Builders of laser cladding and hardening cells need a floor-standing six-axis industrial robot that carries a diode laser head around large worn parts. They buy it as a finished machine with the head fitted, and run it from a controller cabinet that stands apart. A wandering path shows as a ridge in the clad layer, so accuracy counts for more than price: this is a premium product.

The robot works two shifts a day among metal powder, dust and splashes. It stands on a foundation poured for it and must hold its pose when the power fails. Cells are rearranged, so a fork truck must be able to carry it. A motor must come off without the arm being taken apart.

| Need | Target or limit |
|---|---|
| Payload, head included | 60 kg, centred up to 150 mm in front of the tool face and 180 mm off its axis |
| Reach from the base axis to the wrist centre | 2033 mm |
| Turn about the base | full circle, no dead sector |
| Wrist tilt | at least 105° each way |
| Speed | at least 90°/s in the three main axes, 220°/s in the wrist |
| Repeatability | ±0.1 mm |
| Mass with the head | 690 kg |
| Sealing | IP64, wrist IP65 |
| Tool face | ISO 9409-1-100-6-M8 |
| Laser head | 23 kg; four M8 threads, 14 mm deep, on 135 × 144 mm |
| Truck forks | up to 180 × 60 mm, up to 1.1 m between centres |
| Supply | 400 V three-phase, through the cabinet |
| Volume | 400 a year |

# The design

## What 60 kg at full stretch asks

I number the axes A1 (base) to A6 (tool face). The shoulder stands 350 mm out from A1. An 850 mm link and a forearm 820 mm long, set 145 mm above the elbow, give 350 + 850 + √(820² + 145²) = 2033 mm.

The payload's centre lies up to √(320² + 180²) = 367 mm from the wrist centre, since the tool face is 170 mm out. That is 60 × 9.81 × 0.367 = 216 N m at the wrist. With everything level, and with estimated masses, the shoulder holds:

- payload: 60 kg at 2.05 m, 1207 N m
- wrist: 30 kg at 1.58 m, 465 N m
- arm with its motors: 101 kg at 0.85 m, 842 N m
- link: 86 kg at 0.43 m, 363 N m

The sum is about 2880 N m.

## Where the weight and the stops go

| Question | Chosen | Alternative | Why it loses |
|---|---|---|---|
| Wrist motors | behind the elbow | at the wrist | 19.5 kg moves 1.2 m forward: 230 N m more at the shoulder. Three motors 98 mm square and 220 mm long also swamp a 150 mm neck |
| Shoulder weight | carried by the drive | counterbalance | the drive's 3400 N m already covers 2880; a balancer adds mass |
| A1 end stop | sliding | fixed | a 40 mm pin and a 30 mm post at 325 mm radius leave 348° |
| Floor bolts | cast into the foundation | resin anchors | each pair is 76 mm apart, too close for resin |

The sliding stop lets the column's pin push a slider 66 mm either way. The pin ends 66 − 15 − 20 = 31 mm past centre, which is 5.5° at 325 mm, so A1 can turn ±185°. The stop is drawn for a run-on of 1450 J. A polyurethane buffer takes it in 46 mm, with a force that rises to 2 × 1450 / 0.046 = 63 kN. But the masses above give about 1630 J at full stretch and 128°/s, so buffer and bracket have to be worked out again. The stop's iron bracket sits in a slot of the pedestal, so the sheet drum around the cables carries none of this.

## Six drives

Each axis has a bought cycloidal reducer whose own main bearings carry the next link, and a servomotor with brake and resolver. Main motors give 22 N m and wrist motors 4 N m; I count 85% through the gearing.

| Axis | Static need, N m | Reducer rated / peak, N m | Motor gives, N m | Speed, °/s |
|---|---|---|---|---|
| A1 | none, only acceleration | 3400 / 9000 | 3440 | 128 |
| A2 | 2880 | 3400 / 9000 | 3460 | 102 |
| A3 | 920 | 1560 / 3900 | 2710 | 128 |
| A4 | about 226 | 260 / 780 | 275 | 260 |
| A5 | about 226 | 245 / 610 | 275 | 245 |
| A6 | 106 | 245 / 610 | 275 | 322 |

A4 and A5 include about 10 N m for the hand itself. The fastest motor is A6's: 322 / 6 × 81 = 4350 rpm, of 4500.

## Three shafts through one forearm

Motors behind the elbow need a way forward. Three concentric shafts, 35, 25 and 12 mm across, run down the forearm. The outer one turns the A4 reducer directly. The other two each meet a pair of mitre gears in the fork's neck, and belts on the fork's cheek take both drives to the tilt axis. A third mitre pair there turns the last drive toward the tool face.

The shafts' front ends are splined, so they push in from the rear. The A6 pinion's stem runs in an oil seal and ends behind it, so the wrist comes off with its oil in.

## Iron below the shoulder, aluminium beyond

Mass beyond the shoulder costs torque at A2, while mass below it does not. At 400 a year a sand-casting pattern pays for itself, and cores make the large pieces hollow.

| Pieces | Material | Process |
|---|---|---|
| Base frame, column, stop bracket | ductile iron | sand cast, milled |
| Link, arm, fork, swing body, belt cover | aluminium A356 | sand cast, milled |
| Wrist housing, gear cap, pinion and seal sleeves | aluminium 6061-T6 | turned |
| Resolver box, head adapter | aluminium 6061-T6 | milled |
| Drive shafts, spline sleeves | 42CrMo4 | turned; splines hobbed or broached |
| Tool flange, stop pins | 42CrMo4 | turned; pins hardened and ground |
| Six mitre gears | 16MnCr5 | turned, teeth milled, hardened, lapped in pairs |
| Drum and its cover | mild steel S235 | laser cut, rolled |
| Junction box, fork slots | mild steel S235 | sawn hollow section, welded |

Casting asks for draft, 3 mm of machining stock and windows that hold the cores. The link's walls are 12 mm and the arm's 10.

Besides motors and reducers I buy bearings, belts, pulleys, seals, buffers, connectors and the laser head. A 20 mm adapter plate joins the head's four threads to the tool face.

## Cables that follow 370°

Power and data plug into a box low on the base. Six motor cables, one data cable and three earth wires run in a conduit that rolls in a loop between pedestal and drum, then rises through the column's plate. One branch serves the column; the other follows the link and crosses the arm in a tunnel walled off from the shafts. The resolver board sits on the column, so only one data cable has to pass A1.

## Building it and getting back in

1. Bolt down the base; fit the A1 reducer, drum, stop and junction box.
2. Lower the column on, then fit its motor.
3. Add the A2 reducer and motor, the link, the arm with its A3 reducer, and the A3 motor.
4. Build the wrist on the bench and screw it on.
5. Push in the outer shaft and fit its belt and motor; do the same with the middle shaft, which brings the inner one along; then plug on the A6 motor.
6. Fit cables, covers, fork slots and head.

Each motor unscrews from outside. The A6 motor simply unplugs from its spline; the A4 and A5 motors slide in slots, which also tension their belts. A separate drum cover opens the cable loop.

## Check against the brief

- **Payload:** the drives hold it at rest; the tightest axis is A5, at 226 of 245 N m. The payload's 216 leave 29 for the hand, estimated at 10. Fast moves and the tilting load on the reducers' bearings are to be tested.
- **Reach:** met, 2033 mm.
- **Full circle:** met by the joint, ±185°, but not shown with the head on, when the controller keeps to the cladding window. How far the head's loose supply lines follow it is to be tested; for the whole circle, a longer floor loop or an overhead guide has to be worked out.
- **Wrist tilt:** met by the bare robot, ±119°, with buffers at 120°. With the head on it is missed at some angles of A6, where the head's long side meets the forearm before 105°. The controller stops A5 short at those angles. The buyer is still to be asked whether cells need them; if so, the adapter must be redrawn to hold the head clear. With the head lying across the forearm, 105° stays free each way: the head's back is 170 + 20 = 190 mm out, so its edge, 210 mm off A6, passes 190 × sin 75° − 210 × cos 75° = 129 mm from the forearm's axis, where the fork reaches 75 mm.
- **Speed:** missed at A2 on its motor's rated power, though the gearing allows it; the slowest main axis does 102°/s and the slowest wrist axis 245°/s. Lifting the full load at full stretch that fast takes 2880 × 1.78 / 0.85 = 6.0 kW at A2, over the motor's rated 3.77 kW, so this is to be tested. Even 90°/s takes 5.3 kW: unless the motor's short-time rating covers that for a whole lift, A2 needs a stronger one, which adds mass.
- **Repeatability:** to be tested.
- **Mass:** missed. The estimate is about 770 kg against 690, 12% over. The iron column and base are the first places to save. The column must be cast in A356 instead, with deeper, steel-lined sockets for the A2 stop pins, which would crush bare aluminium in a run-on; whether that saves the 80 kg and what a stronger A2 motor adds, stays stiff enough and still holds the pins has to be worked out.
- **Sealing:** to be tested.
- **Tool face and laser head:** met, with the 100 mm circle, six M8 threads and the adapter.
- **Truck forks:** met in size; the slots are 210 × 70 mm inside and 980 mm between centres. On the link's side the cable conduit hangs less than 100 mm behind the slot, where fork tips that ran through would hit it, so an 8 mm plate welded across that slot's far end stops them. The strength of the slots' struts and welds under the whole robot has to be worked out. Balance with the arm folded is to be tested.
- **Holding without power:** every motor has a brake. A2's must hold 2880 / 185 = 16 N m; to be tested.
- **Motor changes:** met at A1, and at the wrist only once a sling, still to be drawn, comes with the robot to hold the head, since each brake leaves with its motor. Missed at A2 and A3: their motors come off with the arm whole and the oil drained, but the arm must be propped first. Adjustable struts for this, from column to link and from link to arm, have to be worked out for 2880 and 920 N m.
- **400 V supply:** met; all six motors are 400 V three-phase, fed from the cabinet through an inlet rated 500 V.
- **Volume and cost:** the processes suit 400 a year; not costed.
- **Two shifts a day:** not shown; the life of reducers, mitre gears, belts and moving cables has to be worked out.

Three weak spots remain. The mitre teeth are straight and run at up to 9.1 m/s, so they need lapping and are replaced in pairs. The large reducer seats must each be gauged and brought to size. The head's supply loop follows cladding work but not the full turns of A4 and A6, so the controller's limits are narrowed while the head is on; whether they suit the buyer's parts is an open question to him.

The model that follows doesn't have the struts, the sling, the aluminium column or a stronger A2 motor yet. I won't release it without the struts and the sling, which keep people from harm, nor before A1's stop and the fork slots are shown to hold, the column meets the brief and A2's motor is settled.

design.py (build123d, millimetres) builds the pieces and their assembly, and ends with product, the parts list, where each made piece names the folder of its shop programs. Its other words: bodies: what moves as one, the first standing still; joins: how the copies of a body hold; joints: a tree, each at 0 in the pose drawn; stops: copies that meet at the end of a range; couples: gears, screws, belts and cables; followers: pushed along until they touch; cables: drawn only; order: each copy with the way it comes from, and how far; show: about six seconds of the product at work; stands: false if it is held, hung or bolted down; mounted: what a wall, door or bench holds; pushed: stays until it is moved on; yearly: how many are made in a year; spec: the ratings, loads, sizes and flows of such a product; drives: what moves each axis; tools: tool points with their payload; harnesses: wires and cables with their ends, holds and runs, cut to length. Part 1 of 5:

FILE: design.py
"""Six-axis industrial robot, 60 kg at 2033 mm, with a diode laser head."""

import functools
import math
from bisect import bisect
from collections import defaultdict, namedtuple
from contextlib import contextmanager
from itertools import accumulate

from build123d import *


# ---------------------------------------------------------------- Axes
SHOULDER_OUT, SHOULDER_UP = 350, 815
LINK, ELBOW_UP, FOREARM, HAND = 850, 145, 820, 170
FRONT = 210  # bearing of the base's front lobe
A1, A2, A3, A4, A5, A6 = 30, -137, 141, 85, 60, -73
LIMITS = {"A1": (-185, 185), "A2": (-137, 35), "A3": (-120, 158), "A4": (-350, 350), "A5": (-119, 119), "A6": (-350, 350)}

GROUT = 3  # the bed between floor and sole
SOLE = Pos(0, 0, GROUT)
BASE = Rot(0, 0, FRONT)
COLUMN = Location()
SHOULDER = Pos(-SHOULDER_OUT, 0, SHOULDER_UP) * Rot(0, -90 - A2, 0)
ELBOW = SHOULDER * Pos(0, 0, LINK) * Rot(0, 90 - A3, 0)
FORE = ELBOW * Pos(-FOREARM, 0, ELBOW_UP)  # the wrist centre, fixed to the arm
WRIST = FORE * Rot(A4, 0, 0)
SWING = WRIST * Rot(0, A5, 0)
TOOL = SWING * Pos(-HAND, 0, 0) * Rot(A6, 0, 0)

# ---------------------------------------------------------------- Shop practice
STOCK = 3  # machining stock on castings
CAST_EDGE = 2  # least radius on a pattern's open edges
DRAFT = math.tan(math.radians(1.5))
LEAD = 0.5  # lead-in chamfer
BREAK, HAND_BREAK = 0.4, 0.3  # cut edges that a hand can meet are broken by the chamfer mill, or on large sheet pieces by hand
CENTRE_HOLE = 4  # for the tailstock
PLAY = 0.04  # of a slip fit
CLOSE = 0.02  # of the spigots that centre motors and reducers (H7/h6)
TIGHT = 0.02  # of a light press fit
SNUG = 0.01  # of the gears' bearing journals (k5)
PITCH = {3: 0.5, 4: 0.7, 5: 0.8, 6: 1, 8: 1.25, 10: 1.5, 12: 1.75, 14: 1.5, 16: 2, 18: 1.5, 20: 2.5, 32: 1.5}
CLEAR = {3: 3.4, 4: 4.5, 5: 5.5, 6: 6.6, 8: 9, 10: 11, 12: 13.5, 16: 17.5, 20: 22}
SINK = {5: 10, 6: 11, 8: 15, 12: 20, 16: 26}
WASHERS = {16: (17, 35, 5), 12: (13, 26, 6)}  # hardened; both press on the link's casting with 160 MPa
MOTOR_WASHER = (8.4, 16, 1.6)
Key = namedtuple("Key", "w h sunk way length")
KEY_PLAY = 0.06  # sliding keyways (D10), for the wrist drive's hubs, which are all pressed or clamped
KEYS = {12: Key(4, 4, 2.5, 1.8, 12), **dict.fromkeys((20, 25, 35), Key(5, 3, 1.9, 1.2, 16))}  # DIN 6885-1; on tubes the low key of DIN 6885-3
# Involute splines with a side fit, greased; teeth by the shaft's diameter. The shop's hobs have 25 degrees, not the usual 30
SPLINE_MODULE, SPLINE_ANGLE, SPLINE_PLAY, SPLINE_TEETH = 0.5, 25, 0.02, {12: 20, 25: 46, 35: 64}
SPLINE_L, SPLINE_NECK, SPLINE_POINT = 20, 12, 2
SET_SCREW = 10  # ISO 4026 M5 x 10
O_RING, O_GROOVE, O_DEEP = 2, 2.8, 1.55  # squeezed by 22%
PIN_D, PIN_OUT, PIN_IN, BUFFER_D = 50, 58, 55, 90  # stop pins of A2 and A3 and their sleeves
# Mastering: the probe goes on a cartridge's head and presses its feeler onto the other link, where it drops into a notch
MASTERED = {"A1": 0, "A2": -90, "A3": 90, "A4": 0, "A5": 0, "A6": 0}
GAUGE_REACH = {"A1": 63, "A2": 58, "A3": 201, "A4": 58, "A5": 33, "A6": 33}  # from the head to the tip of the feeler at rest
CARTRIDGE_D, CARTRIDGE_M, FEELER_D, FEELER_OUT, VEE = 8, 10, 3, 4, 1.5
GAUGE_L, GAUGE_W, GAUGE_T, GAUGE_SPAN = 48, 18, 8, 38
NOTCH_W, NOTCH_T, NOTCH_UP, NOTCH_TRACK, NOTCH_SCREWS = 16, 8, 12, 5.5, ((0, -4.5), (0, 4.5))


def polar(r, angle, centre=(0, 0)):
    return centre[0] + r * math.cos(math.radians(angle)), centre[1] + r * math.sin(math.radians(angle))


def ring(d, count, start=0):
    return tuple(polar(d / 2, start + 360 * k / count) for k in range(count))


def grid(a, b):
    return tuple((u * a / 2, v * b / 2) for u in (-1, 1) for v in (-1, 1))


def pair(a):
    return (-a / 2, 0), (a / 2, 0)


def level(z, x=0, y=0, out=1, turn=0):
    return Plane((x, y, z), x_dir=(*polar(1, turn), 0), z_dir=(0, 0, out))


def side(y, x=0, z=0, out=1, turn=0):
    u, v = polar(1, turn)
    return Plane((x, y, z), x_dir=(u, 0, v), z_dir=(0, out, 0))


def end(x, y=0, z=0, out=1, turn=0):
    return Plane((x, y, z), x_dir=(0, *polar(1, turn)), z_dir=(out, 0, 0))


def radial(r, angle, z):
    return Plane((*polar(r, angle), z), x_dir=(*polar(1, angle + 90), 0), z_dir=(*polar(1, angle), 0))


# ---------------------------------------------------------------- Drives
# A reducer seats on z = 0: its spigot lies below, its flange above, its output face at z = face.
Reducer = namedtuple("Reducer", "od body hub spigot flange face holes m out_holes out_m pilot bore ratio rated peak kg")
CLUSTERS = tuple(polar(38, 120 * k + a) for k in range(3) for a in (30, 50, 70, 90))
CHEEK_SCREWS = CLUSTERS + tuple(polar(25, 120 * k + a) for k in range(3) for a in (45, 75))
LARGE = Reducer(325, 280, 236, 40, 35, 91, ring(302, 24, 7.5), 12, ring(150, 12), 16, 100, 28, 185, 3400, 9000, 44)
MEDIUM = Reducer(280, 240, 200, 32, 28, 72, ring(260, 16, 11.25), 10, ring(130, 12), 12, 100, 28, 145, 1560, 3900, 26)
HOLLOW = Reducer(152, 122, 104, 20, 16, 46, ring(138, 12, 15), 6, ring(84, 9, 20), 8, 66, 38, 81, 260, 780, 5.8)
SMALL = Reducer(133, 108, 94, 22, 16, 34, ring(121, 16, 11.25), 5, CHEEK_SCREWS, 6, 24, 20, 81, 245, 610, 3.8)
PILOT = 5  # height of a large carrier's pilot
CARRIER_BORE, SEALING_CAP_W = 35, 7  # oil passes round the input gear; at A2 and A3 a cap closes this bore (H8) toward the link
CARRIER_DOWELS, DOWEL_D, DOWEL_IN = {LARGE: ((104, 0),), MEDIUM: ((87, 0),)}, 12, 12
DOWEL_FLOAT = 1  # a pilot centres, and its dowel only clocks: it has so much radial room each way in a slot
A2_GAUGE_TURN, A4_GAUGE_TURN = 215, 208
NOTCHES = {LARGE: (116, -A2_GAUGE_TURN), HOLLOW: (36, -A4_GAUGE_TURN), SMALL: (36, 90)}  # radius and bearing of the notch on the carrier's back
# A motor seats on z = 0 with its shaft along +z and its sockets on +y.
Motor = namedtuple("Motor", "square flange body length spigot holes m shaft reach sockets kg")
MAIN = Motor(190, 16, 174, 240, 180, ring(215, 4, 45), 12, 32, 58, ((-22, -138), (8, -188)), 24)
MINOR = Motor(100, 8, 98, 220, 80, ring(115, 4, 45), 8, 19, 40, ((17, -132), (-17, -172)), 6.5)
# A main reducer's input gear slides by hand over the key onto its motor's shaft (F7/k6), up to the shaft's end, so that no force goes through the motor's bearings.
# 60 kN in the M12 draw bolt hold 100 N m there by friction, against 66 at peak
MAIN_KEY, GEAR_BOLT_SEAT, GEAR_BOLT_THREAD = 10, 234, 28
SOCKET_UP, SOCKET_OUT = 20, 26  # an angled M23 socket, from its foot to its mouth
SOCKET_AIM = {"A1": 180, "A2": 0, "A3": 180, "A4": -60, "A5": 90, "A6": 40}
MOTOR_RING = {MAIN: 184, MINOR: 92}  # O-ring in the flange
BELT_SHIFT, DRAW_UP, DRAW_FROM, DRAW_TO = 2.5, 7, 56, 76  # a wrist motor slides so far each way in its slots; a screw through a lug draws its belt tight

# ---------------------------------------------------------------- Base; +x is its front lobe
FOOT_TOP, FLOOR_TOP, RELIEF, STUD_H = 40, 24, 6, 54
FOOT = [c for a in (0, 120, 240) for c in ((*polar(328, a - 8), 44), (*polar(328, a + 8), 44), (*polar(-150, a + 60), 460))]
BOLT_R, BOLT_SPAN, BOLT_SEAT, BOLT_POCKET = 330, 76, 28, 50
# Six M20 foundation bolts take the tipping moment of an emergency stop with 22 kN each. A pair stands too close for resin anchors,
# so it is cast into the foundation on one anchor plate, 400 deep
DRAINS = grid(130, 380)
DRUM_R, DRUM_T, DRUM_LOW, DRUM_TOP, STEP_TOP = 287, 3, FOOT_TOP + 1, 458, 64
HOOP_T, HOOP_H, HOOP_Z, STEP_Z, SEAM, SEAM_GAP, DOOR_ARC = 8, 30, 432, 53, 235, 0.2, 85
# The drum only covers the cable loop. Its screws: bearing, height, thread
SHELL_SCREWS = [*((a, STEP_Z, 8) for a in (*range(-120, 21, 20), 70, 120, 143)), *((a, HOOP_Z, 6) for a in (47, 107, 243, 287, 347))]
DOOR_SCREWS = [(a, z, m) for a in (157, 192, 227) for z, m in ((STEP_Z, 8), (HOOP_Z, 6))]  # a cover between the rear lobes comes off for the cable loop
DRUM_SCREWS, HOOP_SCREWS = ([(a, z) for a, z, _ in SHELL_SCREWS + DOOR_SCREWS if z == height] for height in (STEP_Z, HOOP_Z))
A1_SEAT, PEDESTAL_R, PEDESTAL_WALL = 365, (172, 165), 12  # the pedestal's radius at foot and top; an emergency stop bends it with 21 MPa
A1_SUMP_R, A1_SUMP_Z = 133, 304  # a floor in the pedestal holds the oil under the reducer
A1_DRAIN = radial(PEDESTAL_R[1] + 1.5, 180, A1_SUMP_Z + 7)  # behind the drum's cover; a hose is screwed in to drain the oil
LOOP_R, LOOP_BASE, LOOP_COLUMN = 232, 55, 180  # the cable loop and the bearings of its holders
HOLDER_SPAN, HOLDER_EAR, HOLDER_UP, HOLDER_W = 68, 8, 28, 26
TRUNK_D, BRANCH_D = 47, 38  # conduits NW 36 and 29
# The A1 stop's bracket is let into a slot between two ribs of the pedestal. The junction box stands off from those ribs under it, and takes none of its load
PAD_FACE, PAD_W, PAD_HIGH, RIB_FACE, TONGUE_W = 180, 190, 350, 196, 130
BOX_TURN, BOX_Z, BOX_W, BOX_H, BOX_WALL, BOX_POST, BOX_FLANGE_T, BOX_TO, BOX_GAP = -20, 242, 220, 140, 4, 20, 5, 462, 1
BOX_LOW, BOX_FROM = BOX_Z - BOX_H / 2, RIB_FACE + BOX_POST + BOX_FLANGE_T
BOX_BOLTS, BOX_EARTH = grid(160, 84), (-77, 0)
BOX_WAY, BOX_WAY_D, BOX_GLAND_H, BOX_GLAND_SCREWS = (253, 0), 52, 22, pair(82)
BOX_FRAME, BOX_WINDOW, GASKET_T, GASKET_GAP, LID_T = 6, (174, 104), 3, 2, 5  # the foam is squeezed by a third
BOX_SCREWS = (*grid(190, 120), (0, -60), (0, 60))
POWER_INLET, DATA_INLET, EARTH_STUD = (-26, -8), (56, 0), (56, -36)
EARTH_BAR, BAR_WAYS, BAR_PITCH, BAR_W, BAR_H, BAR_SCREWS = (0, 36), 18, 7, 10, 12, pair(148)
POWER_HOLES, DATA_HOLES = grid(103, 32), grid(28.3, 28.3)  # bulkhead housing 16 B, and M23 flange
# A run-on at full speed and reach brings 1450 J: a buffer gives 46 of its 100 mm, and the force rises to 63 kN
STOP_R, STOP_TRAVEL, STOP_BUFFER, STOP_STROKE, STOP_ROD = 325, 66, 100, 46, 40
STOP_X, STOP_W, STOP_END, STOP_ROOT = 345, 90, 40, 6
STOP_LOW, STOP_PART, STOP_BED, STOP_TRACK, STOP_Z, STOP_TOP = 314, 340, 358, 364, 400, 432
STOP_FOOT, STOP_GRIP, STOP_BOLTS = 30, 17, tuple((u, v) for u, _ in pair(84) for v in (-47, 13, 48))
SLIDER_L, SLIDER_W, NOSE_L, NOSE_W, NOSE_H = 60, 80, 30, 47, 26
DOG_D, DOG_SHANK, DOG_HEAD, DOG_HEAD_H, DOG_IN, DOG_L = 40, 58, 64, 4, 53, 80

# ---------------------------------------------------------------- Rotating column
A1_FACE, A1_MOTOR, PLATE_LOW, PLATE_TOP, PLATE_R = A1_SEAT + LARGE.face, 599, 461, 499, 312
A2_SEAT, A2_MOTOR, BARREL_R, RECESS_R, WELL_R = 95, -88, 172, 142, 131
A2_AT = (-SHOULDER_OUT, SHOULDER_UP)
COLUMN_SIDE = [(*A2_AT, BARREL_R), (-215, 530, 52), (215, 528, 50), (215, 550, 50), (405, 1185, -595), (-330, 700, 280)]
COLUMN_NEAR = [(-222, 470), (-172, 660), (-152, 1000)]
COLUMN_FAR, COLUMN_WALL, COLUMN_EDGE = 88, 12, 22
COLUMN_FLOOR, MOTOR_WALL, BLIND_D, BLIND_L = 18, 18, 28, 34  # inside the hollow, under the A2 motor, and the bosses that keep M12 threads blind
COLUMN_SUMP, SUMP_RIB = (-222, 222, -188, 70), 50  # where the plate is cored down to that floor
PLATE_PLAN = [(0, 0, PLATE_R), (325, -235, 30), (364, 0, 30)]
A2_STOP_R, A2_STOPS, A2_STOP_FACE = 214, (16, 242), 136
A2_BUFFERS = tuple(polar(A2_STOP_R, a, A2_AT) for a in A2_STOPS)
CORE_D = 90
COLUMN_PORTS = [side(COLUMN_FAR, x, z) for x, z in ((-265, 590), (185, 555))]  # core windows in the far wall
PLATE_PORTS = [(-153, 25, 60), (175, 40, 60)]  # and in the plate: place and half axes
LINK_HOLE, LOCAL_HOLE, RISER_D = polar(236, 117), polar(240, 52), 48  # cable ways through the plate
A2_WAY_NEAR, A2_WAY_FAR, WAY_D = (-100, 630), (-175, 590), 36
A2_WAYS = side(-190, *A2_WAY_NEAR, -1), side(COLUMN_FAR + 1, *A2_WAY_FAR)
PLATE_DRAINS = ((-20, -290), (-20, 290), (-250, 145), (250, 145))
PAD_TOP, PLINTH_TOP = PLATE_TOP - 7, 518
PLINTH, PLINTH_END = (250, 362), -184  # thickens the plate round the A1 stop pin, and carries the resolver box
DOG_SEAT = level(PLINTH_TOP, *polar(STOP_R, -20))
SLOT_X, SLOT_PAD, SLOT_FOOT_Z, SLOT_IN = 20, 218, 560, 380
SLOT_L, SLOT_W, SLOT_H, SLOT_WALL, SLOT_END_T = 280, 220, 80, 5, 8
STRUT_W, STRUT_H, STRUT_WALL, FOOT_W, FOOT_H, FOOT_T = 80, 40, 5, 158, 84, 15
FOOT_SCREWS = grid(118, 44)
RDC_AT, RDC_W, RDC_L, RDC_H, RDC_WALL, RDC_FLOOR = (326, -112), 104, 170, 80, 5, 8
RDC_SCREWS, RDC_LID_SCREWS, RDC_GLAND_Z, RDC_CORNER = grid(30, 100), grid(90, 156), 54, 8
BOARD_W, BOARD_L, BOARD_T, BOARD_HOLES, STANDOFF = 88, 132, 1.6, grid(78, 122), 10
BOARD_PLUGS = [*((x, -48) for x in (-26, -5, 16)), *((x, -28) for x in (-16, 5, 26)), (34, -46)]
A1_GAUGE = level(PAD_TOP, 300, -230)
A2_GAUGE = Plane(side(0, *A2_AT).location * radial(BARREL_R + 3, -A2_GAUGE_TURN, A2_SEAT - LARGE.spigot - NOTCH_TRACK).location)
OIL_PLUGS = ((0, 116), (0, -116))
A1_FILLER = side(COLUMN_FAR - STOCK, -76, 530)  # A1 is filled with oil up to this port
COLUMN_EARTH = level(PLATE_TOP - 5, 225, 170)

# ---------------------------------------------------------------- Link arm; +z runs from shoulder to elbow
LINK_FACE, LINK_IN, LINK_PART, LINK_WALL, LINK_EDGE = A2_SEAT + LARGE.face, 206, 221, 12, 26
POCKET_WALL = 10  # parts each screw pocket from the hollow; as a rib, it freezes before the walls
LINK_PLAN = [(0, 0, 155), (0, LINK, 112)]
LINK_BACK = [(296, -175), (380, -50), (412, 130), (408, 420), (372, 700), (330, 870), (292, 980)]
LINK_HUBS = [(0, 134, 106, LARGE, 33), (LINK, 100, 90, MEDIUM, 36)]  # place, radius, pocket radius, reducer, grip
A3_STOP_R = 200
LINK_LUGS, LUG_R = [(A2_STOP_R, 140, 96), (LINK - A3_STOP_R, 150, 84)], 24  # place, tip and width of the stop lugs
LUG_HOLES = ((0, -22), (0, 22))
SIDE_LUG = [(-140, -28, 22), (-130, 52, 6), (-167, 52, 6)]
CLAMP_R, CLAMP_DEEP, CLAMP_HOLES = 40, 14, ring(56, 4, 45)  # a recess in each hub, by which the casting is screwed to its fixture
LINK_PADS = [(300, 418), (640, 392)]  # place and height of the cable holders
LINK_PORTS = [(200, 418), (520, 399)]  # core windows
PORT_D = 48
LINK_EARTH = side(417, 64, 390)

# ---------------------------------------------------------------- Arm; -x runs from elbow to wrist
ARM_NOSE, ARM_REAR, NOSE_R, ARM_WALL = -400, 215, 91, 10
ARM_ROWS = [(-385, 58, 232, -87, 87, 2, 0), (-320, 46, 233, -85, 85, 2.7, 0), (-250, -10, 234, -83, 83, 3.8, 0), (-170, -80, 234, -82, 82, 4.6, 0),
            (-80, -146, 233, -82, 82, 5, 0), (0, -174, 232, -82, 82, 5, 0), (80, -162, 231, -82, 82, 5, 0), (150, -122, 229, -80, 80, 5, 0), (ARM_REAR, -96, 226, -76, 76, 5, 0)]
EAR_TIP, EAR_EDGE = -250, 14
EAR_ROWS = [(3, -42, 127), (-30, -15, 135), (-110, 52, 154), (-180, 90, 162), (EAR_TIP, 110, 166)]  # y, and x of its two front corners
A3_SEAT, A3_MOTOR, A3_TURN, ELBOW_R = LINK_FACE - MEDIUM.face, -88, 22, 146
A3_BUFFERS, A3_STOP_FACE = (polar(A3_STOP_R, 147), polar(A3_STOP_R, 175)), 144
WEB_T, WEB_HOLES = 14, ring(110, 6)  # a web in the A3 chamber, by which the casting is screwed to its fixture
# Two plugs like the wrist's stand beside the A3 motor. With one above the other, the chamber is filled to four fifths through the upper and drained by the lower
A3_PLUGS, A3_OIL_WAY = [side(A3_MOTOR, *polar(108, A3_TURN + a), -1, A3_TURN + a) for a in (90, 270)], 22
A3_GAUGE, A3_GAUGE_FACE, A3_GAUGE_END = (0, -196), -44, 110
REAR_SPAN, REAR_TEETH = 170, 36
WRIST_MOTORS = {"A4": end(225, -REAR_SPAN, ELBOW_UP, turn=180), "A5": end(250, 0, ELBOW_UP - REAR_SPAN, turn=270), "A6": end(300, 0, ELBOW_UP)}
TUBE_BEARING, BRIDGE, MOTOR_PULLEY, COUPLING_AT = 167, 182, 27.5, 264
CABLE_IN, CABLE_OUT, CABLE_PAD, ARM_PAD, TUNNEL_WALL = (-276, 86), (-228, 86), (-150, 116), 88, 6
LOAD_PADS, LOAD_TOP, LOAD_SPAN = (-190, 150), 240, 80
OUTRIGGER, OUTRIGGER_W, OUTRIGGER_T = 120, 36, 6  # brackets for the laser's supply
ARM_EARTH = side(-ARM_PAD, 178, -50, -1)

# ---------------------------------------------------------------- Wrist; from its centre, +x toward the elbow, belts on +y
HOUSING_FROM, HOUSING_TO, HOUSING_BORE = 320, FOREARM + ARM_NOSE, 153
HOUSING_SCREWS = tuple(polar(83, a + 14 * k) for a in (-35, 145) for k in range(6))
NECK, NECK_R = 316, 75
A4_SEAT = NECK + HOLLOW.face
FORK_ROWS = [(0, -74, 74, -88, 118, 7, 0), (100, -74, 74, -88, 118, 7, 0), (150, -74, 74, -86, 110, (6, 5), 0), (190, -74, 74, -80, 82, 3, 0),
             (222, -74, 74, -75, 75, 2.15, 0), (304, -73, 73, -73, 73, (2, 2), 0)]
GEAR_CHEEK, BELT_CHEEK, CHEEK_OUT = -84, 62, -118
THROAT = [(-110, -110), (165, -110), (92, 0), (165, 110), (-110, 110)]
A5_CROSS, A6_CROSS, WRIST_TEETH = 255, 140, 44
BELT_FLOOR, BELT_RIM, COVER_H, COVER_WALL = 74, 100, 25, 5
BELT_CASE, RIM_W = [(0, 0, 67), (A5_CROSS, 0, 54)], 14
COVER_SCREWS = (polar(61, 150), polar(61, 210), *((x, s * z) for x, z in ((4, 60.8), (95, 56.2), (190, 51.4)) for s in (-1, 1)), polar(48, 50, (A5_CROSS, 0)), polar(48, -50, (A5_CROSS, 0)))
COVER_GASKET = 0.5
ROLLER_D, ROLLER_POST, ROLLER_THROW, ROLLERS = 36, 24, 4, {"A5": (192, 12.3), "A6": (72, 18.2)}  # eccentric belt tensioners
TENSIONERS = {axis: side(BELT_FLOOR, x + ROLLER_THROW, -off) for axis, (x, off) in ROLLERS.items()}
CAP_FACE, CAP_BORE, CAP_D = -79, 60, 76
SWING_TOP, SWING_LOW, SWING_R, SNOUT_R = 60, -82, 74, 68
# The snout meets a buffer flat on at 120 degrees; the cap of the A6 gauge swings past inside it.
# A run-on with the rated load brings 74 J: the buffer gives 11.3 mm in 6.4 degrees, and the force rises to 13 kN
A5_STOP, BUMP_AT, BUMP_SIZE, BUMP_PLATE, BUMP_SCREWS, BUMP_WALL = 120, 115, (30, 50, 24), (30, 80, 4), ((0, -33), (0, 33)), 8
BUMP_STEPS = (25, 46, 0), (51, 28, 6)  # in the throat, for the buffer and to clear the A6 gauge at full stroke: reach, half width, height over the seat
A5_BUFFERS = [Plane((x, 0, s * z), x_dir=(u, 0, s * w), z_dir=(-w, 0, s * u)) for s in (-1, 1)
              for u, w, x, z in [(*polar(1, 180 - A5_STOP), *polar(SNOUT_R + BUMP_SIZE[2] + BUMP_PLATE[2], 90 - A5_STOP, polar(BUMP_AT, 180 - A5_STOP)))]]
A5_SEAT, FLANGE_D, FLANGE_T = GEAR_CHEEK + SMALL.face, 125, 24
A6_SEAT = FLANGE_T - HAND + SMALL.face
TOOL_SCREWS, TOOL_PIN, TOOL_PILOT = ring(100, 6, 30), polar(50, 0), 63  # ISO 9409-1-100-6-M8
SEAT_D, LIP_D, TRUNNION_D = 47, 43, 54
RETAINER_SCREWS, RETAINER_T = ring(64, 6), 2
# Both gear chambers are filled to four fifths with synthetic gear oil ISO VG 150 through one plug, with the other open; turned down by A4, the plugs drain them
FORK_PLUGS = [level(-71, x, out=-1) for x in (190, 250)]
SWING_PLUGS = [level(s * 73, 0, -5, s) for s in (-1, 1)]
SEALS = {12: (19, 5), 25: (LIP_D, 7), 30: (40, 7)}  # radial lip seals: outside and width
A5_GAUGE = side(CHEEK_OUT + 2, 70, 0, -1)
# Mitre gears, measured from the apex of their cones. Shims are moved from one side of a gear's bearing to the other to set its mesh
MODULE, TEETH, BACKLASH, GEAR_TOE, GEAR_BACK, GEAR_D, GEAR_NECK, SHIM = 2, 20, 0.12, 15.5, 23, 42, 25, 0.5
JOURNAL, PULLEY_LOW, PULLEY_HIGH = 53.4, 88.5, 109
BELT_W, HUB_BELOW, HUB_ABOVE = 15, 14.5, 4.5  # a wrist pulley's hub, from the middle of its belt


# ================================================================ Modelling helpers
def turned(profile, plane=Plane.XY):
    """A profile of (radius, height) or (radius, height, fillet) points, revolved about the plane's z."""
    with BuildPart() as solid:
        with BuildSketch(Plane(plane.origin, x_dir=plane.x_dir, z_dir=-plane.y_dir)) as half:
            Polygon(*[p[:2] for p in profile], align=None)
            for r, z, size in (p for p in profile if len(p) == 3):
                fillet(half.vertices().sort_by_distance((r, z, 0))[0], size)
        revolve(axis=Axis(plane.origin, plane.z_dir))
    return solid.part.solid()


def boss(plane, r, low, high, edge=0):
    """A round boss or core, r at its top, that widens downward by the draft."""
    return turned([(0, low), (r + (high - low) * DRAFT, low), (r, high, edge) if edge else (r, high), (0, high)], plane)


def hull_edges(circles):
    """The arcs and tangents that run anticlockwise round circles (x, y, r); a negative r is a hollow."""
    legs = list(zip(circles, circles[1:] + circles[:1]))
    ways = [math.degrees(math.atan2(b[1] - a[1], b[0] - a[0]) - math.acos((a[2] - b[2]) / math.dist(a[:2], b[:2]))) for a, b in legs]
    edges = []
    for (a, b), before, way in zip(legs, ways[-1:] + ways, ways):
        sweep = (way - before) % 360 - 360 * (a[2] < 0)
        edges.append(Edge.make_three_point_arc(*[polar(a[2], before + sweep * f, a) for f in (0, 0.5, 1)]))
        edges.append(Edge.make_line(polar(a[2], way, a), polar(b[2], way, b)))
    return edges


def hull(circles, inset=0):
    return Wire(hull_edges([(x, y, r - inset) for x, y, r in circles]))


def corners(x0, x1, y0, y1, r):
    return [(x0 + r, y0 + r, r), (x1 - r, y0 + r, r), (x1 - r, y1 - r, r), (x0 + r, y1 - r, r)]


def oblong(w, h, corner):
    return hull(corners(-w / 2, w / 2, -h / 2, h / 2, corner))


def drafted(circles, levels, widest, plane=Plane.XZ, inset=0):
    """That outline through the given heights above the plane, drawn in on both sides of the widest."""
    return Solid.make_loft([plane.offset(h) * hull(circles, inset + abs(h - widest) * DRAFT) for h in levels], ruled=True)


def across(circles, ys, widest, inset=0):
    """The same for an outline in x and z that is drawn along y."""
    return drafted(circles, [-y for y in ys], -widest, inset=inset)


def eased(solid, way, r):
    """The solid with the rim of its outermost face rounded."""
    return solid.fillet(r, solid.faces().sort_by(Axis((0, 0, 0), way))[-1].edges())


def softened(lug):
    """A cast lug with the rims of both its ends along y rounded."""
    return eased(eased(lug, (0, 1, 0), CAST_EDGE), (0, -1, 0), CAST_EDGE)


def section(x, y0, y1, z0, z1, n, mid, slope):
    """A cast cross-section at x, widest at mid. n: 2 an ellipse, 6 nearly square; (above, below) if they differ."""
    y, half, edges = (y0 + y1) / 2, (y1 - y0) / 2, []
    for high, power in zip((z1 - mid, z0 - mid), n if isinstance(n, tuple) else (n, n)):
        lean = min(slope * abs(high), 0.6 * half)
        turns = [k * math.pi / 400 for k in range(401)]
        rise = [abs(math.sin(t)) ** (2 / power) if 0 < k < 400 else 0 for k, t in enumerate(turns)]
        fine = [Vector(x, y + (half - lean * r) * math.copysign(abs(math.cos(t)) ** (2 / power), math.cos(t)), mid + high * r) for t, r in zip(turns, rise)]
        run = [0, *accumulate((b - a).length for a, b in zip(fine, fine[1:]))]
        spots = [(bisect(run, s := run[-1] * k / 12) - 1, s) for k in range(1, 12)]
        points = [fine[0], *(fine[i] + (fine[i + 1] - fine[i]) * ((s - run[i]) / (run[i + 1] - run[i])) for i, s in spots), fine[-1]]
        ways = [Vector(0, -lean, way * high).normalized() * (run[-1] / 12) for way in (1, -1)]
        edges.append(Edge.make_spline(points, ways, parameters=list(range(13)), scale=False))
    return Wire(edges)


def even(rows, count=20):
    """Rows at even steps, on curves through the given ones."""
    flat = [(*r[:5], *(r[5] if isinstance(r[5], tuple) else (r[5], r[5])), r[6]) for r in rows]
    steps = [math.hypot(b[0] - a[0], max(abs(v - u) for u, v in zip(a[1:5], b[1:5]))) for a, b in zip(flat, flat[1:])]
    rates = [[(v - u) / h for u, v in zip(a, b)] for a, b, h in zip(flat, flat[1:], steps)]
    slopes = [rates[0], *([2 * p * q / (p + q) if p * q > 0 else 0 for p, q in zip(a, b)] for a, b in zip(rates, rates[1:])), rates[-1]]
    out = []
    for i in range(count):
        s, k = i * sum(steps) / (count - 1), 0
        while k < len(steps) - 1 and s > steps[k]:
            s, k = s - steps[k], k + 1
        t, h = s / steps[k], steps[k]
        r = [(1 + 2 * t) * (1 - t) ** 2 * a + t * (1 - t) ** 2 * h * p + t * t * (3 - 2 * t) * b + t * t * (t - 1) * h * q for a, b, p, q in zip(flat[k], flat[k + 1], slopes[k], slopes[k + 1])]
        out.append((*r[:5], (r[5], r[6]), r[7]))
    return out


def body(rows, wall=0, count=20):
    """A smooth solid along x through rows (x, z low, z high, -y far, -y near, fullness, parting); with wall, the room inside it."""
    def slope(k, i):
        a, b = rows[max(k - 1, 0)], rows[min(k + 1, len(rows) - 1)]
        return (b[i] - a[i]) / (b[0] - a[0])

    inner = [(r[0], *(r[i] + wall * math.hypot(1, slope(k, i)) * (1 if i % 2 else -1) for i in range(1, 5)), *r[5:]) for k, r in enumerate(rows)]
    return Solid.make_loft([Plane.XZ * section(*r, 1.5 * DRAFT) for r in even(inner, count)])


def gable(x, way=1, reach=600):
    """All that lies beyond x, with the draft of a face that crosses the parting at y = 0."""
    points = [(x, 0), (x - way * reach * DRAFT, reach), (x + way * reach, reach), (x + way * reach, -reach), (x - way * reach * DRAFT, -reach)]
    return Solid.extrude(Face(Wire.make_polygon([(u, v, -reach) for u, v in points])), (0, 0, 2 * reach))


# A machined feature. Its plane lies on the finished face and looks at the tool.
# face, flat, slot, collar, sink: clear what stands above the plane, `depth` high (round, oblong, round-ended, a ring, by counterbore).
# bore, seat: go `depth` down; a seat is a fit with a lead-in. drill, ream, tap: holes. vee: a 90 degree groove along x. `cored`: the hole that is there before.
Cut = namedtuple("Cut", "name kind plane size depth spots cored", defaults=(((0, 0),), 0))
CORNER = 10.5  # left by a 20 mm end mill
POINT = math.tan(math.radians(20))  # a 140 degree drill


def tap_drill(m, depth):
    return round(m - PITCH[m], 2), depth + 2 * PITCH[m]


def cutter(cut):
    """The solid that one feature takes away, about the origin."""
    if cut.kind == "flat":
        return Solid.extrude(Face(oblong(*cut.size, CORNER)), (0, 0, cut.depth))
    if cut.kind == "slot":
        return Solid.extrude(Face(hull([(x, y, cut.size[1] / 2) for x, y in pair(cut.size[0] - cut.size[1])])), (0, 0, cut.depth))
    if cut.kind == "collar":
        return tube(*cut.size, 0, cut.depth)
    r, deep = cut.size / 2, cut.depth
    if cut.kind == "vee":
        return Solid.extrude(Face(Wire.make_polygon([(-r, 0, -deep), (-r, 2 * deep, deep), (-r, -2 * deep, deep)])), (cut.size, 0, 0))
    if cut.kind in ("face", "sink"):
        return Solid.make_cylinder(r, deep)
    if cut.kind == "bore":
        return Solid.make_cylinder(r, deep, Plane.XY.offset(-deep))
    if cut.kind == "seat":
        return turned([(0, -deep), (r, -deep), (r, -LEAD), (r + LEAD, 0), (0, 0)])
    if cut.kind == "tap":
        core, drilled = tap_drill(cut.size, deep)
        return turned([(0, -drilled - POINT * core / 2), (core / 2, -drilled), (core / 2, -deep), (r, -deep), (r, 0), (0, 0)])
    return turned([(0, -deep - POINT * r), (r, -deep), (r, 0), (0, 0)])


def machine(cuts):
    """Takes the features out of the part that is being built."""
    add([tool.moved(at) for cut, tool in zip(cuts, map(cutter, cuts)) for at in on(cut.plane, cut.spots)], mode=Mode.SUBTRACT, clean=False)


def on(plane, spots=((0, 0),), lift=0):
    return [plane.location * Pos(u, v, lift) for u, v in spots]


def tube(inside, outside, low, high, plane=Plane.XY):
    return turned([(inside / 2, low), (outside / 2, low), (outside / 2, high), (inside / 2, high)], plane)


def pad_cuts(name, plane, size, span, high=12):
    return [Cut(name + " pad", "flat", plane, size, high), Cut(name + " threads", "tap", plane, 6, 15, pair(span))]


def dowel_slot(plane, d, depth, spots):
    """For a dowel that stands on the plane's x axis."""
    return Cut("dowel slot", "slot", plane.offset(-depth), (d + 2 * DOWEL_FLOAT, d + PLAY), depth, spots)


def pin_pockets(face, spots):
    """The stop pins' sockets as cast."""
    return [boss(side(face, *spot, -1), PIN_D / 2 - 2 * STOCK, -STOCK - 1, PIN_IN - STOCK, 4) for spot in spots]


def gauge_cuts(plane, run_out=0):
    return [Cut("gauge seat", "slot", plane, (GAUGE_L + 4 + 2 * run_out, GAUGE_W + 4), STOCK + 3), Cut("gauge threads", "tap", plane, 4, 10, pair(GAUGE_SPAN))]


def cartridge_guide(plane, depth):
    return Cut("cartridge guide", "ream", plane, CARTRIDGE_D, depth)


def cartridge_thread(plane):
    return Cut("cartridge thread", "tap", plane, CARTRIDGE_M, GAUGE_T + 3)


def earth_face(plane):
    return Cut("earth face", "sink", plane, 32, STOCK + 1)


def earth_thread(plane):
    return Cut("earth thread", "tap", plane, 8, 12)


def motor_cuts(name, plane, motor, wall, cored):
    room = 2 * BELT_SHIFT * (name in ("A4", "A5"))
    return [Cut(name + " motor spigot", "seat", plane, motor.spigot + room, wall, cored=cored), Cut(name + " motor threads", "tap", plane, motor.m, max(2 * motor.m, 18), motor.holes)]


def reducer_cuts(name, plane, unit, rim, cored):
    return [Cut(name + " reducer face", "face", plane, rim, STOCK + 3, cored=cored), Cut(name + " reducer seat", "seat", plane, unit.body, unit.spigot + 1, cored=cored),
            Cut(name + " reducer threads", "tap", plane, unit.m, {5: 12, 10: 26, 12: 24}[unit.m], unit.holes)]


# ================================================================ Castings
@functools.cache
def base_skin():
    """Three-lobed foot, step for the drum, and the pedestal that carries the A1 reducer."""
    top = A1_SEAT + STOCK
    with BuildPart() as base:
        add(eased(drafted(FOOT, (-STOCK, FOOT_TOP), -STOCK, Plane.XY), (0, 0, 1), 8))
        add(turned([(0, FLOOR_TOP), (272, FLOOR_TOP, 5), (273.5, STEP_TOP + 5), (0, STEP_TOP + 5)]), mode=Mode.SUBTRACT)
        add(turned([(274, 30), (DRUM_R + 4, 30), (DRUM_R + 2.5, STEP_TOP), (275.5, STEP_TOP)]))
        add(turned([(0, 10), (205, 10), (205, FLOOR_TOP - 1), (PEDESTAL_R[0], FLOOR_TOP + 1, 6), (PEDESTAL_R[1], top), (0, top)]))
        add(drafted([(*polar(LOOP_R + s, LOOP_BASE), 14) for s in (-30, 20)], (15, FLOOR_TOP + 6 + STOCK), 15, Plane.XY))
        for front, (left, right) in ((PAD_FACE, (-TONGUE_W / 2 - 10, TONGUE_W / 2 + 10)), *((RIB_FACE, sorted((s * (TONGUE_W / 2 - STOCK), s * PAD_W / 2))) for s in (-1, 1))):
            add(drafted(corners(110, front + STOCK, left, right, 6), (15, PAD_HIGH), 15, level(0, turn=BOX_TURN), (15 - PAD_HIGH) * DRAFT))
        add(boss(level(A1_SUMP_Z, out=-1), A1_SUMP_R, A1_SUMP_Z - top, 0, 6), mode=Mode.SUBTRACT)
    return base.part


def base_rooms():
    """The relief in the sole and the inside of the pedestal, up to its floor."""
    roof, (foot, top) = A1_SUMP_Z - PEDESTAL_WALL, (r - PEDESTAL_WALL for r in PEDESTAL_R)
    return (turned([(0, -40), (214, -40), (215, -STOCK), (214, RELIEF, 4), (foot, RELIEF, 14), (top + 1.5, roof, 10), (0, roof)]),)


BASE_HOLDER = level(FLOOR_TOP + 6, *polar(LOOP_R - 5, LOOP_BASE), turn=LOOP_BASE)
LOBE_SEATS = [level(BOLT_SEAT, *polar(BOLT_R, a), turn=a + 90) for a in (0, 120, 240)]
FLOOR_BOLTS = tuple(tuple(at.position)[:2] for seat in LOBE_SEATS for at in on(seat, pair(BOLT_SPAN)))
BASE_JIG = [Cut("drain holes", "drill", level(RELIEF - 1, out=-1), 7, 24, DRAINS)]
BASE_RIM = [*(Cut("drum thread", "tap", radial(DRUM_R, a, z), 8, 16) for a, z in DRUM_SCREWS), Cut("oil drain", "tap", A1_DRAIN, 18, 14), Cut("oil way", "drill", A1_DRAIN, 12, 40)]
STOP_PAD, BOX_PAD = radial(PAD_FACE, BOX_TURN, BOX_Z), radial(RIB_FACE, BOX_TURN, BOX_Z)
GROOVE_LOW, GROOVE_HIGH = BOX_LOW - 12, A1_SEAT + 12
BASE_PAD = [*[Cut(name, "flat", plane, (width, GROOVE_HIGH - GROOVE_LOW), high, [(0, (GROOVE_LOW + GROOVE_HIGH) / 2 - BOX_Z)])
              for name, plane, width, high in (("rib faces", BOX_PAD, PAD_W + 40, 3 * STOCK), ("slot for the stop bracket", STOP_PAD, TONGUE_W, RIB_FACE - PAD_FACE))],
            Cut("stop bracket threads", "tap", STOP_PAD, 16, 42, STOP_BOLTS), Cut("junction box threads", "tap", BOX_PAD, 8, 16, BOX_BOLTS)]
BASE_CUTS = [
    Cut("sole", "face", level(0, out=-1), 754, STOCK + 1, cored=426),
    *reducer_cuts("A1", level(A1_SEAT), LARGE, 346, 2 * A1_SUMP_R),
    Cut("drum step", "collar", level(DRUM_LOW), (2 * DRUM_R - 0.4, 2 * DRUM_R + 44), STEP_TOP - FOOT_TOP),
    *[Cut("bolt pocket", "slot", seat, (BOLT_SPAN + BOLT_POCKET, BOLT_POCKET), FOOT_TOP - BOLT_SEAT + 1) for seat in LOBE_SEATS],
    *pad_cuts("loop holder", BASE_HOLDER, (80, 32), HOLDER_SPAN, STOCK + 1),
    Cut("M20 floor bolts", "drill", level(0, out=-1), CLEAR[20], BOLT_SEAT + 2, FLOOR_BOLTS),
    Cut("locating pin holes", "ream", level(0, out=-1), 20, BOLT_SEAT + 3, ring(2 * BOLT_R, 3)),
]


def make_base_frame():
    with BuildPart() as base:
        add(base_skin())
        add(base_rooms()[0], mode=Mode.SUBTRACT)
        machine(BASE_JIG + BASE_CUTS + BASE_PAD + BASE_RIM)
    return base.part


def column_shell(inset):
    """The leaning body between plate and barrel: its side outline, between the flaring near wall and the flat far wall."""
    with BuildPart() as shell:
        with BuildSketch(Plane.YZ.offset(-700)):
            with BuildLine():
                near = ThreePointArc(*[(y + inset, z) for y, z in COLUMN_NEAR])
                Polyline(near @ 1, (COLUMN_FAR - inset, COLUMN_NEAR[-1][1]), (COLUMN_FAR - inset, COLUMN_NEAR[0][1]), near @ 0)
            make_face()
        extrude(amount=1400)
        add(across(COLUMN_SIDE, (-240, 0, 110), 0, inset - 4), mode=Mode.INTERSECT)
        walls = shell.faces().sort_by(SortBy.AREA)[-2:].sort_by(Axis.Y)
        fillet(walls[0].edges(), COLUMN_EDGE - inset)
        fillet(shell.faces().sort_by(Axis.Y)[-1].edges(), 8)
    return shell.part


@functools.cache
def column_skin():
    middle, half = (PLATE_LOW + PLATE_TOP) / 2, (PLATE_TOP - PLATE_LOW) / 2
    with BuildPart() as column:
        with BuildSketch(Plane.YZ):  # the plate thins away from the parting
            Polygon(*[(y, middle + s * (half - abs(y) * 0.02)) for y, s in ((-330, -1), (0, -1), (330, -1), (330, 1), (0, 1), (-330, 1))], align=None)
        extrude(amount=420, both=True)
        add(Solid.extrude(Face(level(PLATE_LOW - 5) * hull(PLATE_PLAN)), (0, 0, 60)), mode=Mode.INTERSECT)
        fillet([e for e in column.edges() if e.center().Z > middle + 5 and math.hypot(e.center().X, e.center().Y) > 250], 8)
        add(column_shell(0))
        add(boss(side(A2_SEAT, *A2_AT), 165, -20, STOCK))
        add(across(corners(*PLINTH, middle, PLINTH_TOP + STOCK, 4), (PLINTH_END, 0, 20), 0, PLINTH_END * DRAFT))
        under = Rot(0, 90, 0) * gable(2 * STOCK - A1_FACE)
        add(tube(0, 244, A1_FACE - 10, middle).cut(under))
        add([boss(side(A2_STOP_FACE, *at), 42, 1 - A2_STOP_FACE, STOCK) for at in A2_BUFFERS])
        add(across([(*A2_BUFFERS[1], 47), (*polar(150, A2_STOPS[1], A2_AT), 50)], (-4, 0, A2_SEAT - 10), 0))
        add(pin_pockets(A2_STOP_FACE, A2_BUFFERS), mode=Mode.SUBTRACT)
        add(turned([(0, 190), (15, 190), (7, 280, 6), (0, 280)], side(0, SLOT_X, PLATE_TOP - 4, -1)))  # rib under the fork slot
        foot = [(SLOT_X + u, SLOT_FOOT_Z + v, 12) for u, v in ((-68, -62), (68, -62), (68, 30), (-68, 30))]
        add([across(foot, (s * root, s * (SLOT_PAD + STOCK)), s * root) for s, root in ((1, 70), (-1, 150))])
        add(drafted([(*polar(LOOP_R + s, LOOP_COLUMN), 14) for s in (-34, 34)], (A1_FACE - 10, middle), middle, Plane.XY).cut(under))
        pocket = [(SLOT_X + u, SLOT_FOOT_Z + v, 12) for u, v in ((-34, -48), (34, -48), (34, 18), (-34, 18))]
        add(eased(across(pocket, (116, SLOT_PAD + 10), SLOT_PAD + 10), (0, -1, 0), 6), mode=Mode.SUBTRACT)
        add(turned([(0, STOCK), (RECESS_R - 3, STOCK, 4), (RECESS_R + 2, 150), (0, 150)], side(A2_MOTOR, *A2_AT, -1)), mode=Mode.SUBTRACT)
    return column.part


@functools.cache
def column_rooms():
    """The A2 gear chamber, the A1 motor well with its chamber, the hollow of the body, and a pocket behind the lower stop."""
    bore, spigot = LARGE.body / 2 - STOCK, MAIN.spigot / 2 - STOCK
    with BuildPart() as barrel:
        add(turned([(0, -150), (spigot - 2, -150), (spigot, A2_MOTOR + MOTOR_WALL), (158, A2_MOTOR + MOTOR_WALL, 10), (160, 30, 10), (bore, 48), (bore - 3, 160), (0, 160)], side(0, *A2_AT)))
        add([boss(Plane(at), BLIND_D / 2, 0, BLIND_L, 4) for at in on(side(A2_MOTOR, *A2_AT), MAIN.holes)], mode=Mode.SUBTRACT)
    well = turned([(0, 400), (30, 400), (30, A1_FACE + 36), (100, A1_FACE + 36, 6), (100, 550, 6), (spigot, 564), (spigot, A1_MOTOR + STOCK),
                   (115, A1_MOTOR + STOCK), (115, A1_MOTOR - 2), (WELL_R, A1_MOTOR - 2, 3), (WELL_R + 6, 930), (0, 930)])
    with BuildPart() as hollow:
        add(column_shell(COLUMN_WALL))
        split(bisect_by=Plane.XY.offset(PLATE_TOP - 4))
        add(eased(drafted(corners(*COLUMN_SUMP, 24), (PLATE_LOW + COLUMN_FLOOR, PLATE_TOP), PLATE_TOP, Plane.XY), (0, 0, -1), 10))
        with Locations((SLOT_X, 0, PLATE_TOP - 4)):  # a rib leads from the hub to the near fork slot, and feeds its root
            Box(SUMP_RIB, 2 * SLOT_PAD, 40, align=(Align.CENTER, Align.CENTER, Align.MAX), mode=Mode.SUBTRACT)
        add(tube(0, 2 * BARREL_R + 2, -300, 300, side(0, *A2_AT)), mode=Mode.SUBTRACT)
        add(turned([(0, 400), (122, 400), (122, 560), (WELL_R + 12, 580), (WELL_R + 18, 1000), (0, 1000)]), mode=Mode.SUBTRACT)
        with Locations((30, 0, 850)):  # the rib beside the well is solid
            Box(190, 600, 400, mode=Mode.SUBTRACT)
        add(eased(across(corners(SLOT_X - 42, SLOT_X + 42, SLOT_FOOT_Z - 44, SLOT_FOOT_Z + 28, 12), (COLUMN_WALL + 2 - SLOT_PAD, -160), -160), (0, -1, 0), 6))  # behind the near fork slot's pad
        add([boss(side(-SLOT_PAD, SLOT_X + u, SLOT_FOOT_Z + v), BLIND_D / 2, 0, BLIND_L, 4) for u, v in FOOT_SCREWS], mode=Mode.SUBTRACT)
        add(tube(0, 90, 45, 100, side(0, *A2_BUFFERS[0])), mode=Mode.SUBTRACT)
        add([turned([(0, -30), (CORE_D / 2, -30), (CORE_D / 2, 0), (CORE_D / 2 - 2, 60), (0, 60)], port) for port in COLUMN_PORTS])
        for x, a, b in PLATE_PORTS:
            window = Solid.extrude(Face(Wire(Edge.make_ellipse(a, b, level(PLATE_LOW - 80, x)))), (0, 0, 130))
            add(window.cut(Rot(0, 90, 0) * gable(70 - PLATE_LOW)))
        add([boss(hole, WAY_D / 2 - STOCK - 2, -45, 50) for hole in A2_WAYS])
    return barrel.part, well, hollow.part, turned([(0, -45), (24, -45), (26, 0), (24, 62, 12), (0, 62)], side(0, *A2_BUFFERS[1]))


COLUMN_HOLDER = level(A1_FACE, *polar(LOOP_R, LOOP_COLUMN), -1, LOOP_COLUMN)
RISERS = [level(PAD_TOP, *LINK_HOLE), level(PAD_TOP, *LOCAL_HOLE)]
SLOT_PADS = [side(s * SLOT_PAD, SLOT_X, SLOT_FOOT_Z, s, 90 + 90 * s) for s in (-1, 1)]
COLUMN_LAST = [earth_thread(COLUMN_EARTH), gauge_cuts(A1_GAUGE)[1], cartridge_guide(A1_GAUGE, 30), cartridge_guide(A2_GAUGE, 42), cartridge_thread(A2_GAUGE)]
COLUMN_JIG = [Cut("drain holes", "drill", level(PLATE_TOP), 7, 40, PLATE_DRAINS)]

COLUMN_CUTS = [
    Cut("A1 carrier face", "face", level(A1_FACE, out=-1), 250, 2 * STOCK + 1, cored=56),
    Cut("A1 pilot", "seat", level(A1_FACE, out=-1), LARGE.pilot, PILOT + 1, cored=56),
    *pad_cuts("loop holder", COLUMN_HOLDER, (104, 34), HOLDER_SPAN, 2 * STOCK + 1),
    Cut("A1 motor face", "face", level(A1_MOTOR), 232, STOCK + 1, cored=170),
    *motor_cuts("A1", level(A1_MOTOR), MAIN, 42, 172),
    Cut("A1 carrier screw seats", "sink", level(A1_FACE + 33), SINK[16], 6, LARGE.out_holes),
    Cut("A1 carrier screws", "drill", level(A1_FACE, out=-1), CLEAR[16], 38, LARGE.out_holes),
    *[c for at in RISERS for c in (Cut("conduit flange face", "face", at, 88, STOCK + 2), Cut("cable way", "bore", at, RISER_D, 30), Cut("conduit flange threads", "tap", at, 6, 15, pair(HOLDER_SPAN)))],
    Cut("resolver box seat", "flat", level(PLINTH_TOP, RDC_AT[0], PLINTH_END / 2), (RDC_W + 3, 70 - PLINTH_END), 3 * STOCK),
    Cut("resolver box threads", "tap", level(PLINTH_TOP, *RDC_AT), 6, 15, RDC_SCREWS),
    gauge_cuts(A1_GAUGE)[0],
    *reducer_cuts("A2", side(A2_SEAT, *A2_AT), LARGE, 336, 268),
    Cut("A2 buffer faces", "face", side(A2_STOP_FACE), BUFFER_D, STOCK + 1, [(x, -z) for x, z in A2_BUFFERS]),
    Cut("A2 stop pin sockets", "seat", side(A2_STOP_FACE), PIN_D, PIN_IN, [(x, -z) for x, z in A2_BUFFERS]),
    Cut("A1 oil plug seat", "sink", A1_FILLER, 26, STOCK + 1),
    Cut("A1 oil port", "tap", A1_FILLER, 18, 24),
    Cut("A2 motor face", "face", side(A2_MOTOR, *A2_AT, -1), 268, STOCK + 1, cored=168),
    *motor_cuts("A2", side(A2_MOTOR, *A2_AT, -1), MAIN, MOTOR_WALL + 2, 170),
    Cut("oil ports", "tap", side(A2_MOTOR, *A2_AT, -1), 18, MOTOR_WALL + 4, OIL_PLUGS),
    *[c for at in SLOT_PADS for c in (Cut("fork slot pad", "flat", at, (170, 90), STOCK + 1), Cut("fork slot threads", "tap", at, 12, 24, FOOT_SCREWS))],
    *[Cut("A2 cable way", "bore", hole, WAY_D, depth, cored=26) for hole, depth in zip(A2_WAYS, (32, 16))],
    earth_face(COLUMN_EARTH),
    Cut("stop pin head recess", "bore", DOG_SEAT, DOG_HEAD + 1, DOG_HEAD_H),
    Cut("stop pin socket", "seat", DOG_SEAT.offset(-DOG_HEAD_H), DOG_SHANK, DOG_IN + 1),
]


def make_rotating_column():
    with BuildPart() as column:
        add(column_skin())
        for room in column_rooms():
            add(room, mode=Mode.SUBTRACT)
        machine(COLUMN_JIG + COLUMN_CUTS + COLUMN_LAST)
    return column.part


def link_shell(inset):
    """A tapering box beam, flat toward the robot and crowned on its back."""
    with BuildPart() as shell:
        with BuildSketch(Plane.YZ.offset(-200)):
            with BuildLine():
                back = Spline(*[(y - inset, z) for y, z in LINK_BACK])
                Polyline(back @ 1, (LINK_IN + inset, LINK_BACK[-1][1]), (LINK_IN + inset, LINK_BACK[0][1]), back @ 0)
            make_face()
        extrude(amount=400)
        add(across(LINK_PLAN, (LINK_IN - 10, LINK_PART, 430), LINK_PART, inset), mode=Mode.INTERSECT)
        fillet(shell.faces().sort_by(SortBy.AREA)[-2:].sort_by(Axis.Y)[-1].edges(), LINK_EDGE - inset)
        fillet(shell.faces().sort_by(Axis.Y)[0].edges(), 14 - inset)
    return shell.part


@functools.cache
def link_skin():
    with BuildPart() as link:
        add(link_shell(0))
        for z, r, pocket, unit, grip in LINK_HUBS:
            add(boss(side(LINK_FACE, 0, z, -1), r, -45, STOCK))
            add(turned([(0, grip + STOCK), (pocket, grip + STOCK, 6), (pocket + 8, 260), (0, 260)], side(LINK_FACE, 0, z)), mode=Mode.SUBTRACT)
            wall = link.faces().filter_by(GeomType.CONE).sort_by_distance((0, LINK_BACK[0][0], z))[0]
            fillet(wall.edges().filter_by(GeomType.BSPLINE), CAST_EDGE)
            add(boss(side(LINK_FACE, 0, z), CLAMP_R, -STOCK - 1, CLAMP_DEEP, 3), mode=Mode.SUBTRACT)
        for z, tip, width in LINK_LUGS:
            add(eased(across([(x, z, LUG_R) for x, _ in pair(width - 2 * LUG_R)], (tip - STOCK, LINK_IN + 4), LINK_IN + 4), (0, -1, 0), 8))
        add(softened(across(SIDE_LUG, (LINK_IN + 2, LINK_PART, LINK_PART + 30), LINK_PART)))
        for z, y in LINK_PADS:
            add(across([(x, z, 18) for x, _ in pair(HOLDER_SPAN)], (y - 18, y + STOCK), y - 18))
        add([boss(side(y, 0, z), CORE_D / 2 + 9, -16, STOCK) for z, y in LINK_PORTS])
        add(boss(LINK_EARTH, 11, -13, STOCK))
    return link.part


@functools.cache
def link_rooms():
    """The hollow between the two screw pockets."""
    with BuildPart() as hollow:
        add(link_shell(LINK_WALL))
        with Locations((0, 300, 410)):
            Box(400, 400, 740, mode=Mode.INTERSECT)
        for z, r, pocket, unit, grip in LINK_HUBS:
            add(turned([(0, 0), (pocket + POCKET_WALL - 1.5, 0), (pocket + POCKET_WALL + 8, 260), (0, 260)], side(LINK_FACE, 0, z)), mode=Mode.SUBTRACT)
        add([across([(x, z, 18) for x, _ in pair(HOLDER_SPAN)], (y - 27, y), y) for z, y in LINK_PADS], mode=Mode.SUBTRACT)
        with Locations(*[(0, LINK_IN, z) for z, *_ in LINK_LUGS]):  # ribs behind the stop lugs
            Box(400, 130, 16, mode=Mode.SUBTRACT)
        add([boss(side(y, 0, z), CORE_D / 2 - STOCK - 3, -40, 90) for z, y in LINK_PORTS])
    return (hollow.part,)


LINK_HOLDERS = [side(y, 0, z) for z, y in LINK_PADS]
LUG_TIPS = [side(tip, 0, z, -1, 90) for z, tip, _ in LINK_LUGS]
LINK_JIG = [Cut("clamping holes", "drill", side(LINK_FACE + CLAMP_DEEP, 0, z, -1), 7, 28, CLAMP_HOLES) for z, *_ in LINK_HUBS]
LINK_CUTS = [
    *[c for z, r, pocket, unit, grip in LINK_HUBS for c in (
        Cut("carrier face", "face", side(LINK_FACE, 0, z, -1), 2 * r + 6, STOCK + 1),
        Cut("pilot", "seat", side(LINK_FACE, 0, z, -1), unit.pilot, PILOT + 1),
        Cut("carrier screws", "drill", side(LINK_FACE, 0, z, -1), CLEAR[unit.out_m], grip + 5, unit.out_holes),
        dowel_slot(side(LINK_FACE, 0, z, -1), DOWEL_D, DOWEL_IN + 2, CARRIER_DOWELS[unit]),
        Cut("washer seats", "sink", side(LINK_FACE + grip, 0, z), WASHERS[unit.out_m][1] + 1, 5, unit.out_holes))],
    *[Cut("lug tip", "flat", at, (2 * LUG_R + 6, 104), STOCK + 1) for at in LUG_TIPS],
    Cut("A3 notch", "vee", LUG_TIPS[1], 2 * LUG_R + 6, VEE),
    Cut("threads for a range stop", "tap", LUG_TIPS[1], 8, 16, LUG_HOLES),
    *[c for at in LINK_HOLDERS for c in pad_cuts("conduit holder", at, (110, 40), HOLDER_SPAN, STOCK + 1)],
    *[c for z, y in LINK_PORTS for c in (Cut("core window face", "face", side(y, 0, z), CORE_D + 22, 7, cored=76), Cut("core window", "bore", side(y, 0, z), CORE_D, 24, cored=76))],
    earth_face(LINK_EARTH),
    earth_thread(LINK_EARTH),
]


def make_link_arm():
    with BuildPart() as link:
        add(link_skin())
        add(link_rooms()[0], mode=Mode.SUBTRACT)
        machine(LINK_JIG + LINK_CUTS)
    return link.part


def ear(inset):
    """The belt housing that sweeps out to the A4 motor."""
    wires = []
    for y, top, low in EAR_ROWS[inset > 0:]:
        grow = (y - EAR_TIP) * DRAFT
        circles = [(208, 82, 20), (208, 204, 20), (top, 198, 26), (low, 120, 56)]
        wires.append(Plane.XZ.offset(-max(y, EAR_TIP + inset)) * hull(circles, inset - grow))
    return eased(Solid.make_loft(wires), (0, -1, 0), EAR_EDGE - inset)


@functools.cache
def arm_skin():
    with BuildPart() as arm:
        add(body(ARM_ROWS, count=28))
        add(gable(ARM_REAR - 1), mode=Mode.SUBTRACT)
        add(turned([(0, -PILOT - STOCK - 2), (NOSE_R, -PILOT - 2), (NOSE_R, 24, 3), (78, 34), (0, 34)], end(ARM_NOSE, 0, ELBOW_UP, turn=90)))
        add(ear(0))
        for name, high, wide in (("A5", 130, 58), ("A6", 60, 62)):  # motor pedestals
            x, _, z = WRIST_MOTORS[name].origin
            add(body([(190, z - 66, z + high + 6, -wide - 6, wide + 6, 6, 0), (x + 10, z - 62, z + high, -wide, wide, 6, 0)], count=2).cut(gable(x + STOCK + 1)))
        add(boss(side(A3_SEAT), ELBOW_R, -A3_SEAT, STOCK))
        add(across([(*polar(104, A3_TURN + 45 + 90 * k), 24) for k in range(4)], (A3_MOTOR - STOCK, -1), -1))
        add([boss(port, 13, -16, STOCK) for port in A3_PLUGS])
        add(across([(*at, 48) for at in A3_BUFFERS], (1, A3_STOP_FACE + STOCK), 1))  # one pad for both stop pins, and its web to the drum
        add(across([(*polar(r, 161), 50) for r in (100, 185)], (2, A3_SEAT - 4), 2))
        add(pin_pockets(A3_STOP_FACE, A3_BUFFERS), mode=Mode.SUBTRACT)
        add(boss(side(ARM_PAD, *CABLE_IN), 44, -ARM_PAD + 1, STOCK))
        add(across([(*polar(s, 115, CABLE_PAD), 15) for s in (-34, 34)], (-ARM_PAD - STOCK, -40), -40))
        add(softened(across([(*A3_GAUGE, 26), (A3_GAUGE[0], A3_GAUGE[1] + 50, 34)], (A3_GAUGE_FACE - STOCK, 0, A3_GAUGE_END), 0)))
        add([across([(x, LOAD_TOP - 30, 22), (x, LOAD_TOP - 11, 16)], (-52, 0, 52), 0) for x in LOAD_PADS])
        add([boss(ARM_EARTH, 9, -18, STOCK), boss(BELT_PORTS[1], 29, -60, STOCK)])
        x, y, z = DRAW_SEATS["A4"].origin  # lugs for the draw screws
        add(across([(x - 16, z, 20), (x, z, 14)], (y, -50), -50))
        x, y, z = DRAW_SEATS["A5"].origin
        add(across([(u, z + 9, 9) for u in (ARM_REAR - 10, x)], (-11, 0, 11), 0))
    return arm.part


def cable_tunnel(wall=0):
    """Leads the conduit across the arm, walled off from shafts and belts."""
    mouth = [(CABLE_OUT[0] + u, CABLE_OUT[1] + u / 5, 25) for u in (-18, 18)]
    inlet = [(*CABLE_IN, 25), (CABLE_IN[0] + 20, CABLE_IN[1] + 2, 25)]
    return Solid.make_loft([Plane.XZ.offset(-y) * hull(circles, -wall) for y, circles in ((-90, mouth), (-50, mouth), (30, inlet), (90 if wall else 50, inlet))], ruled=True)
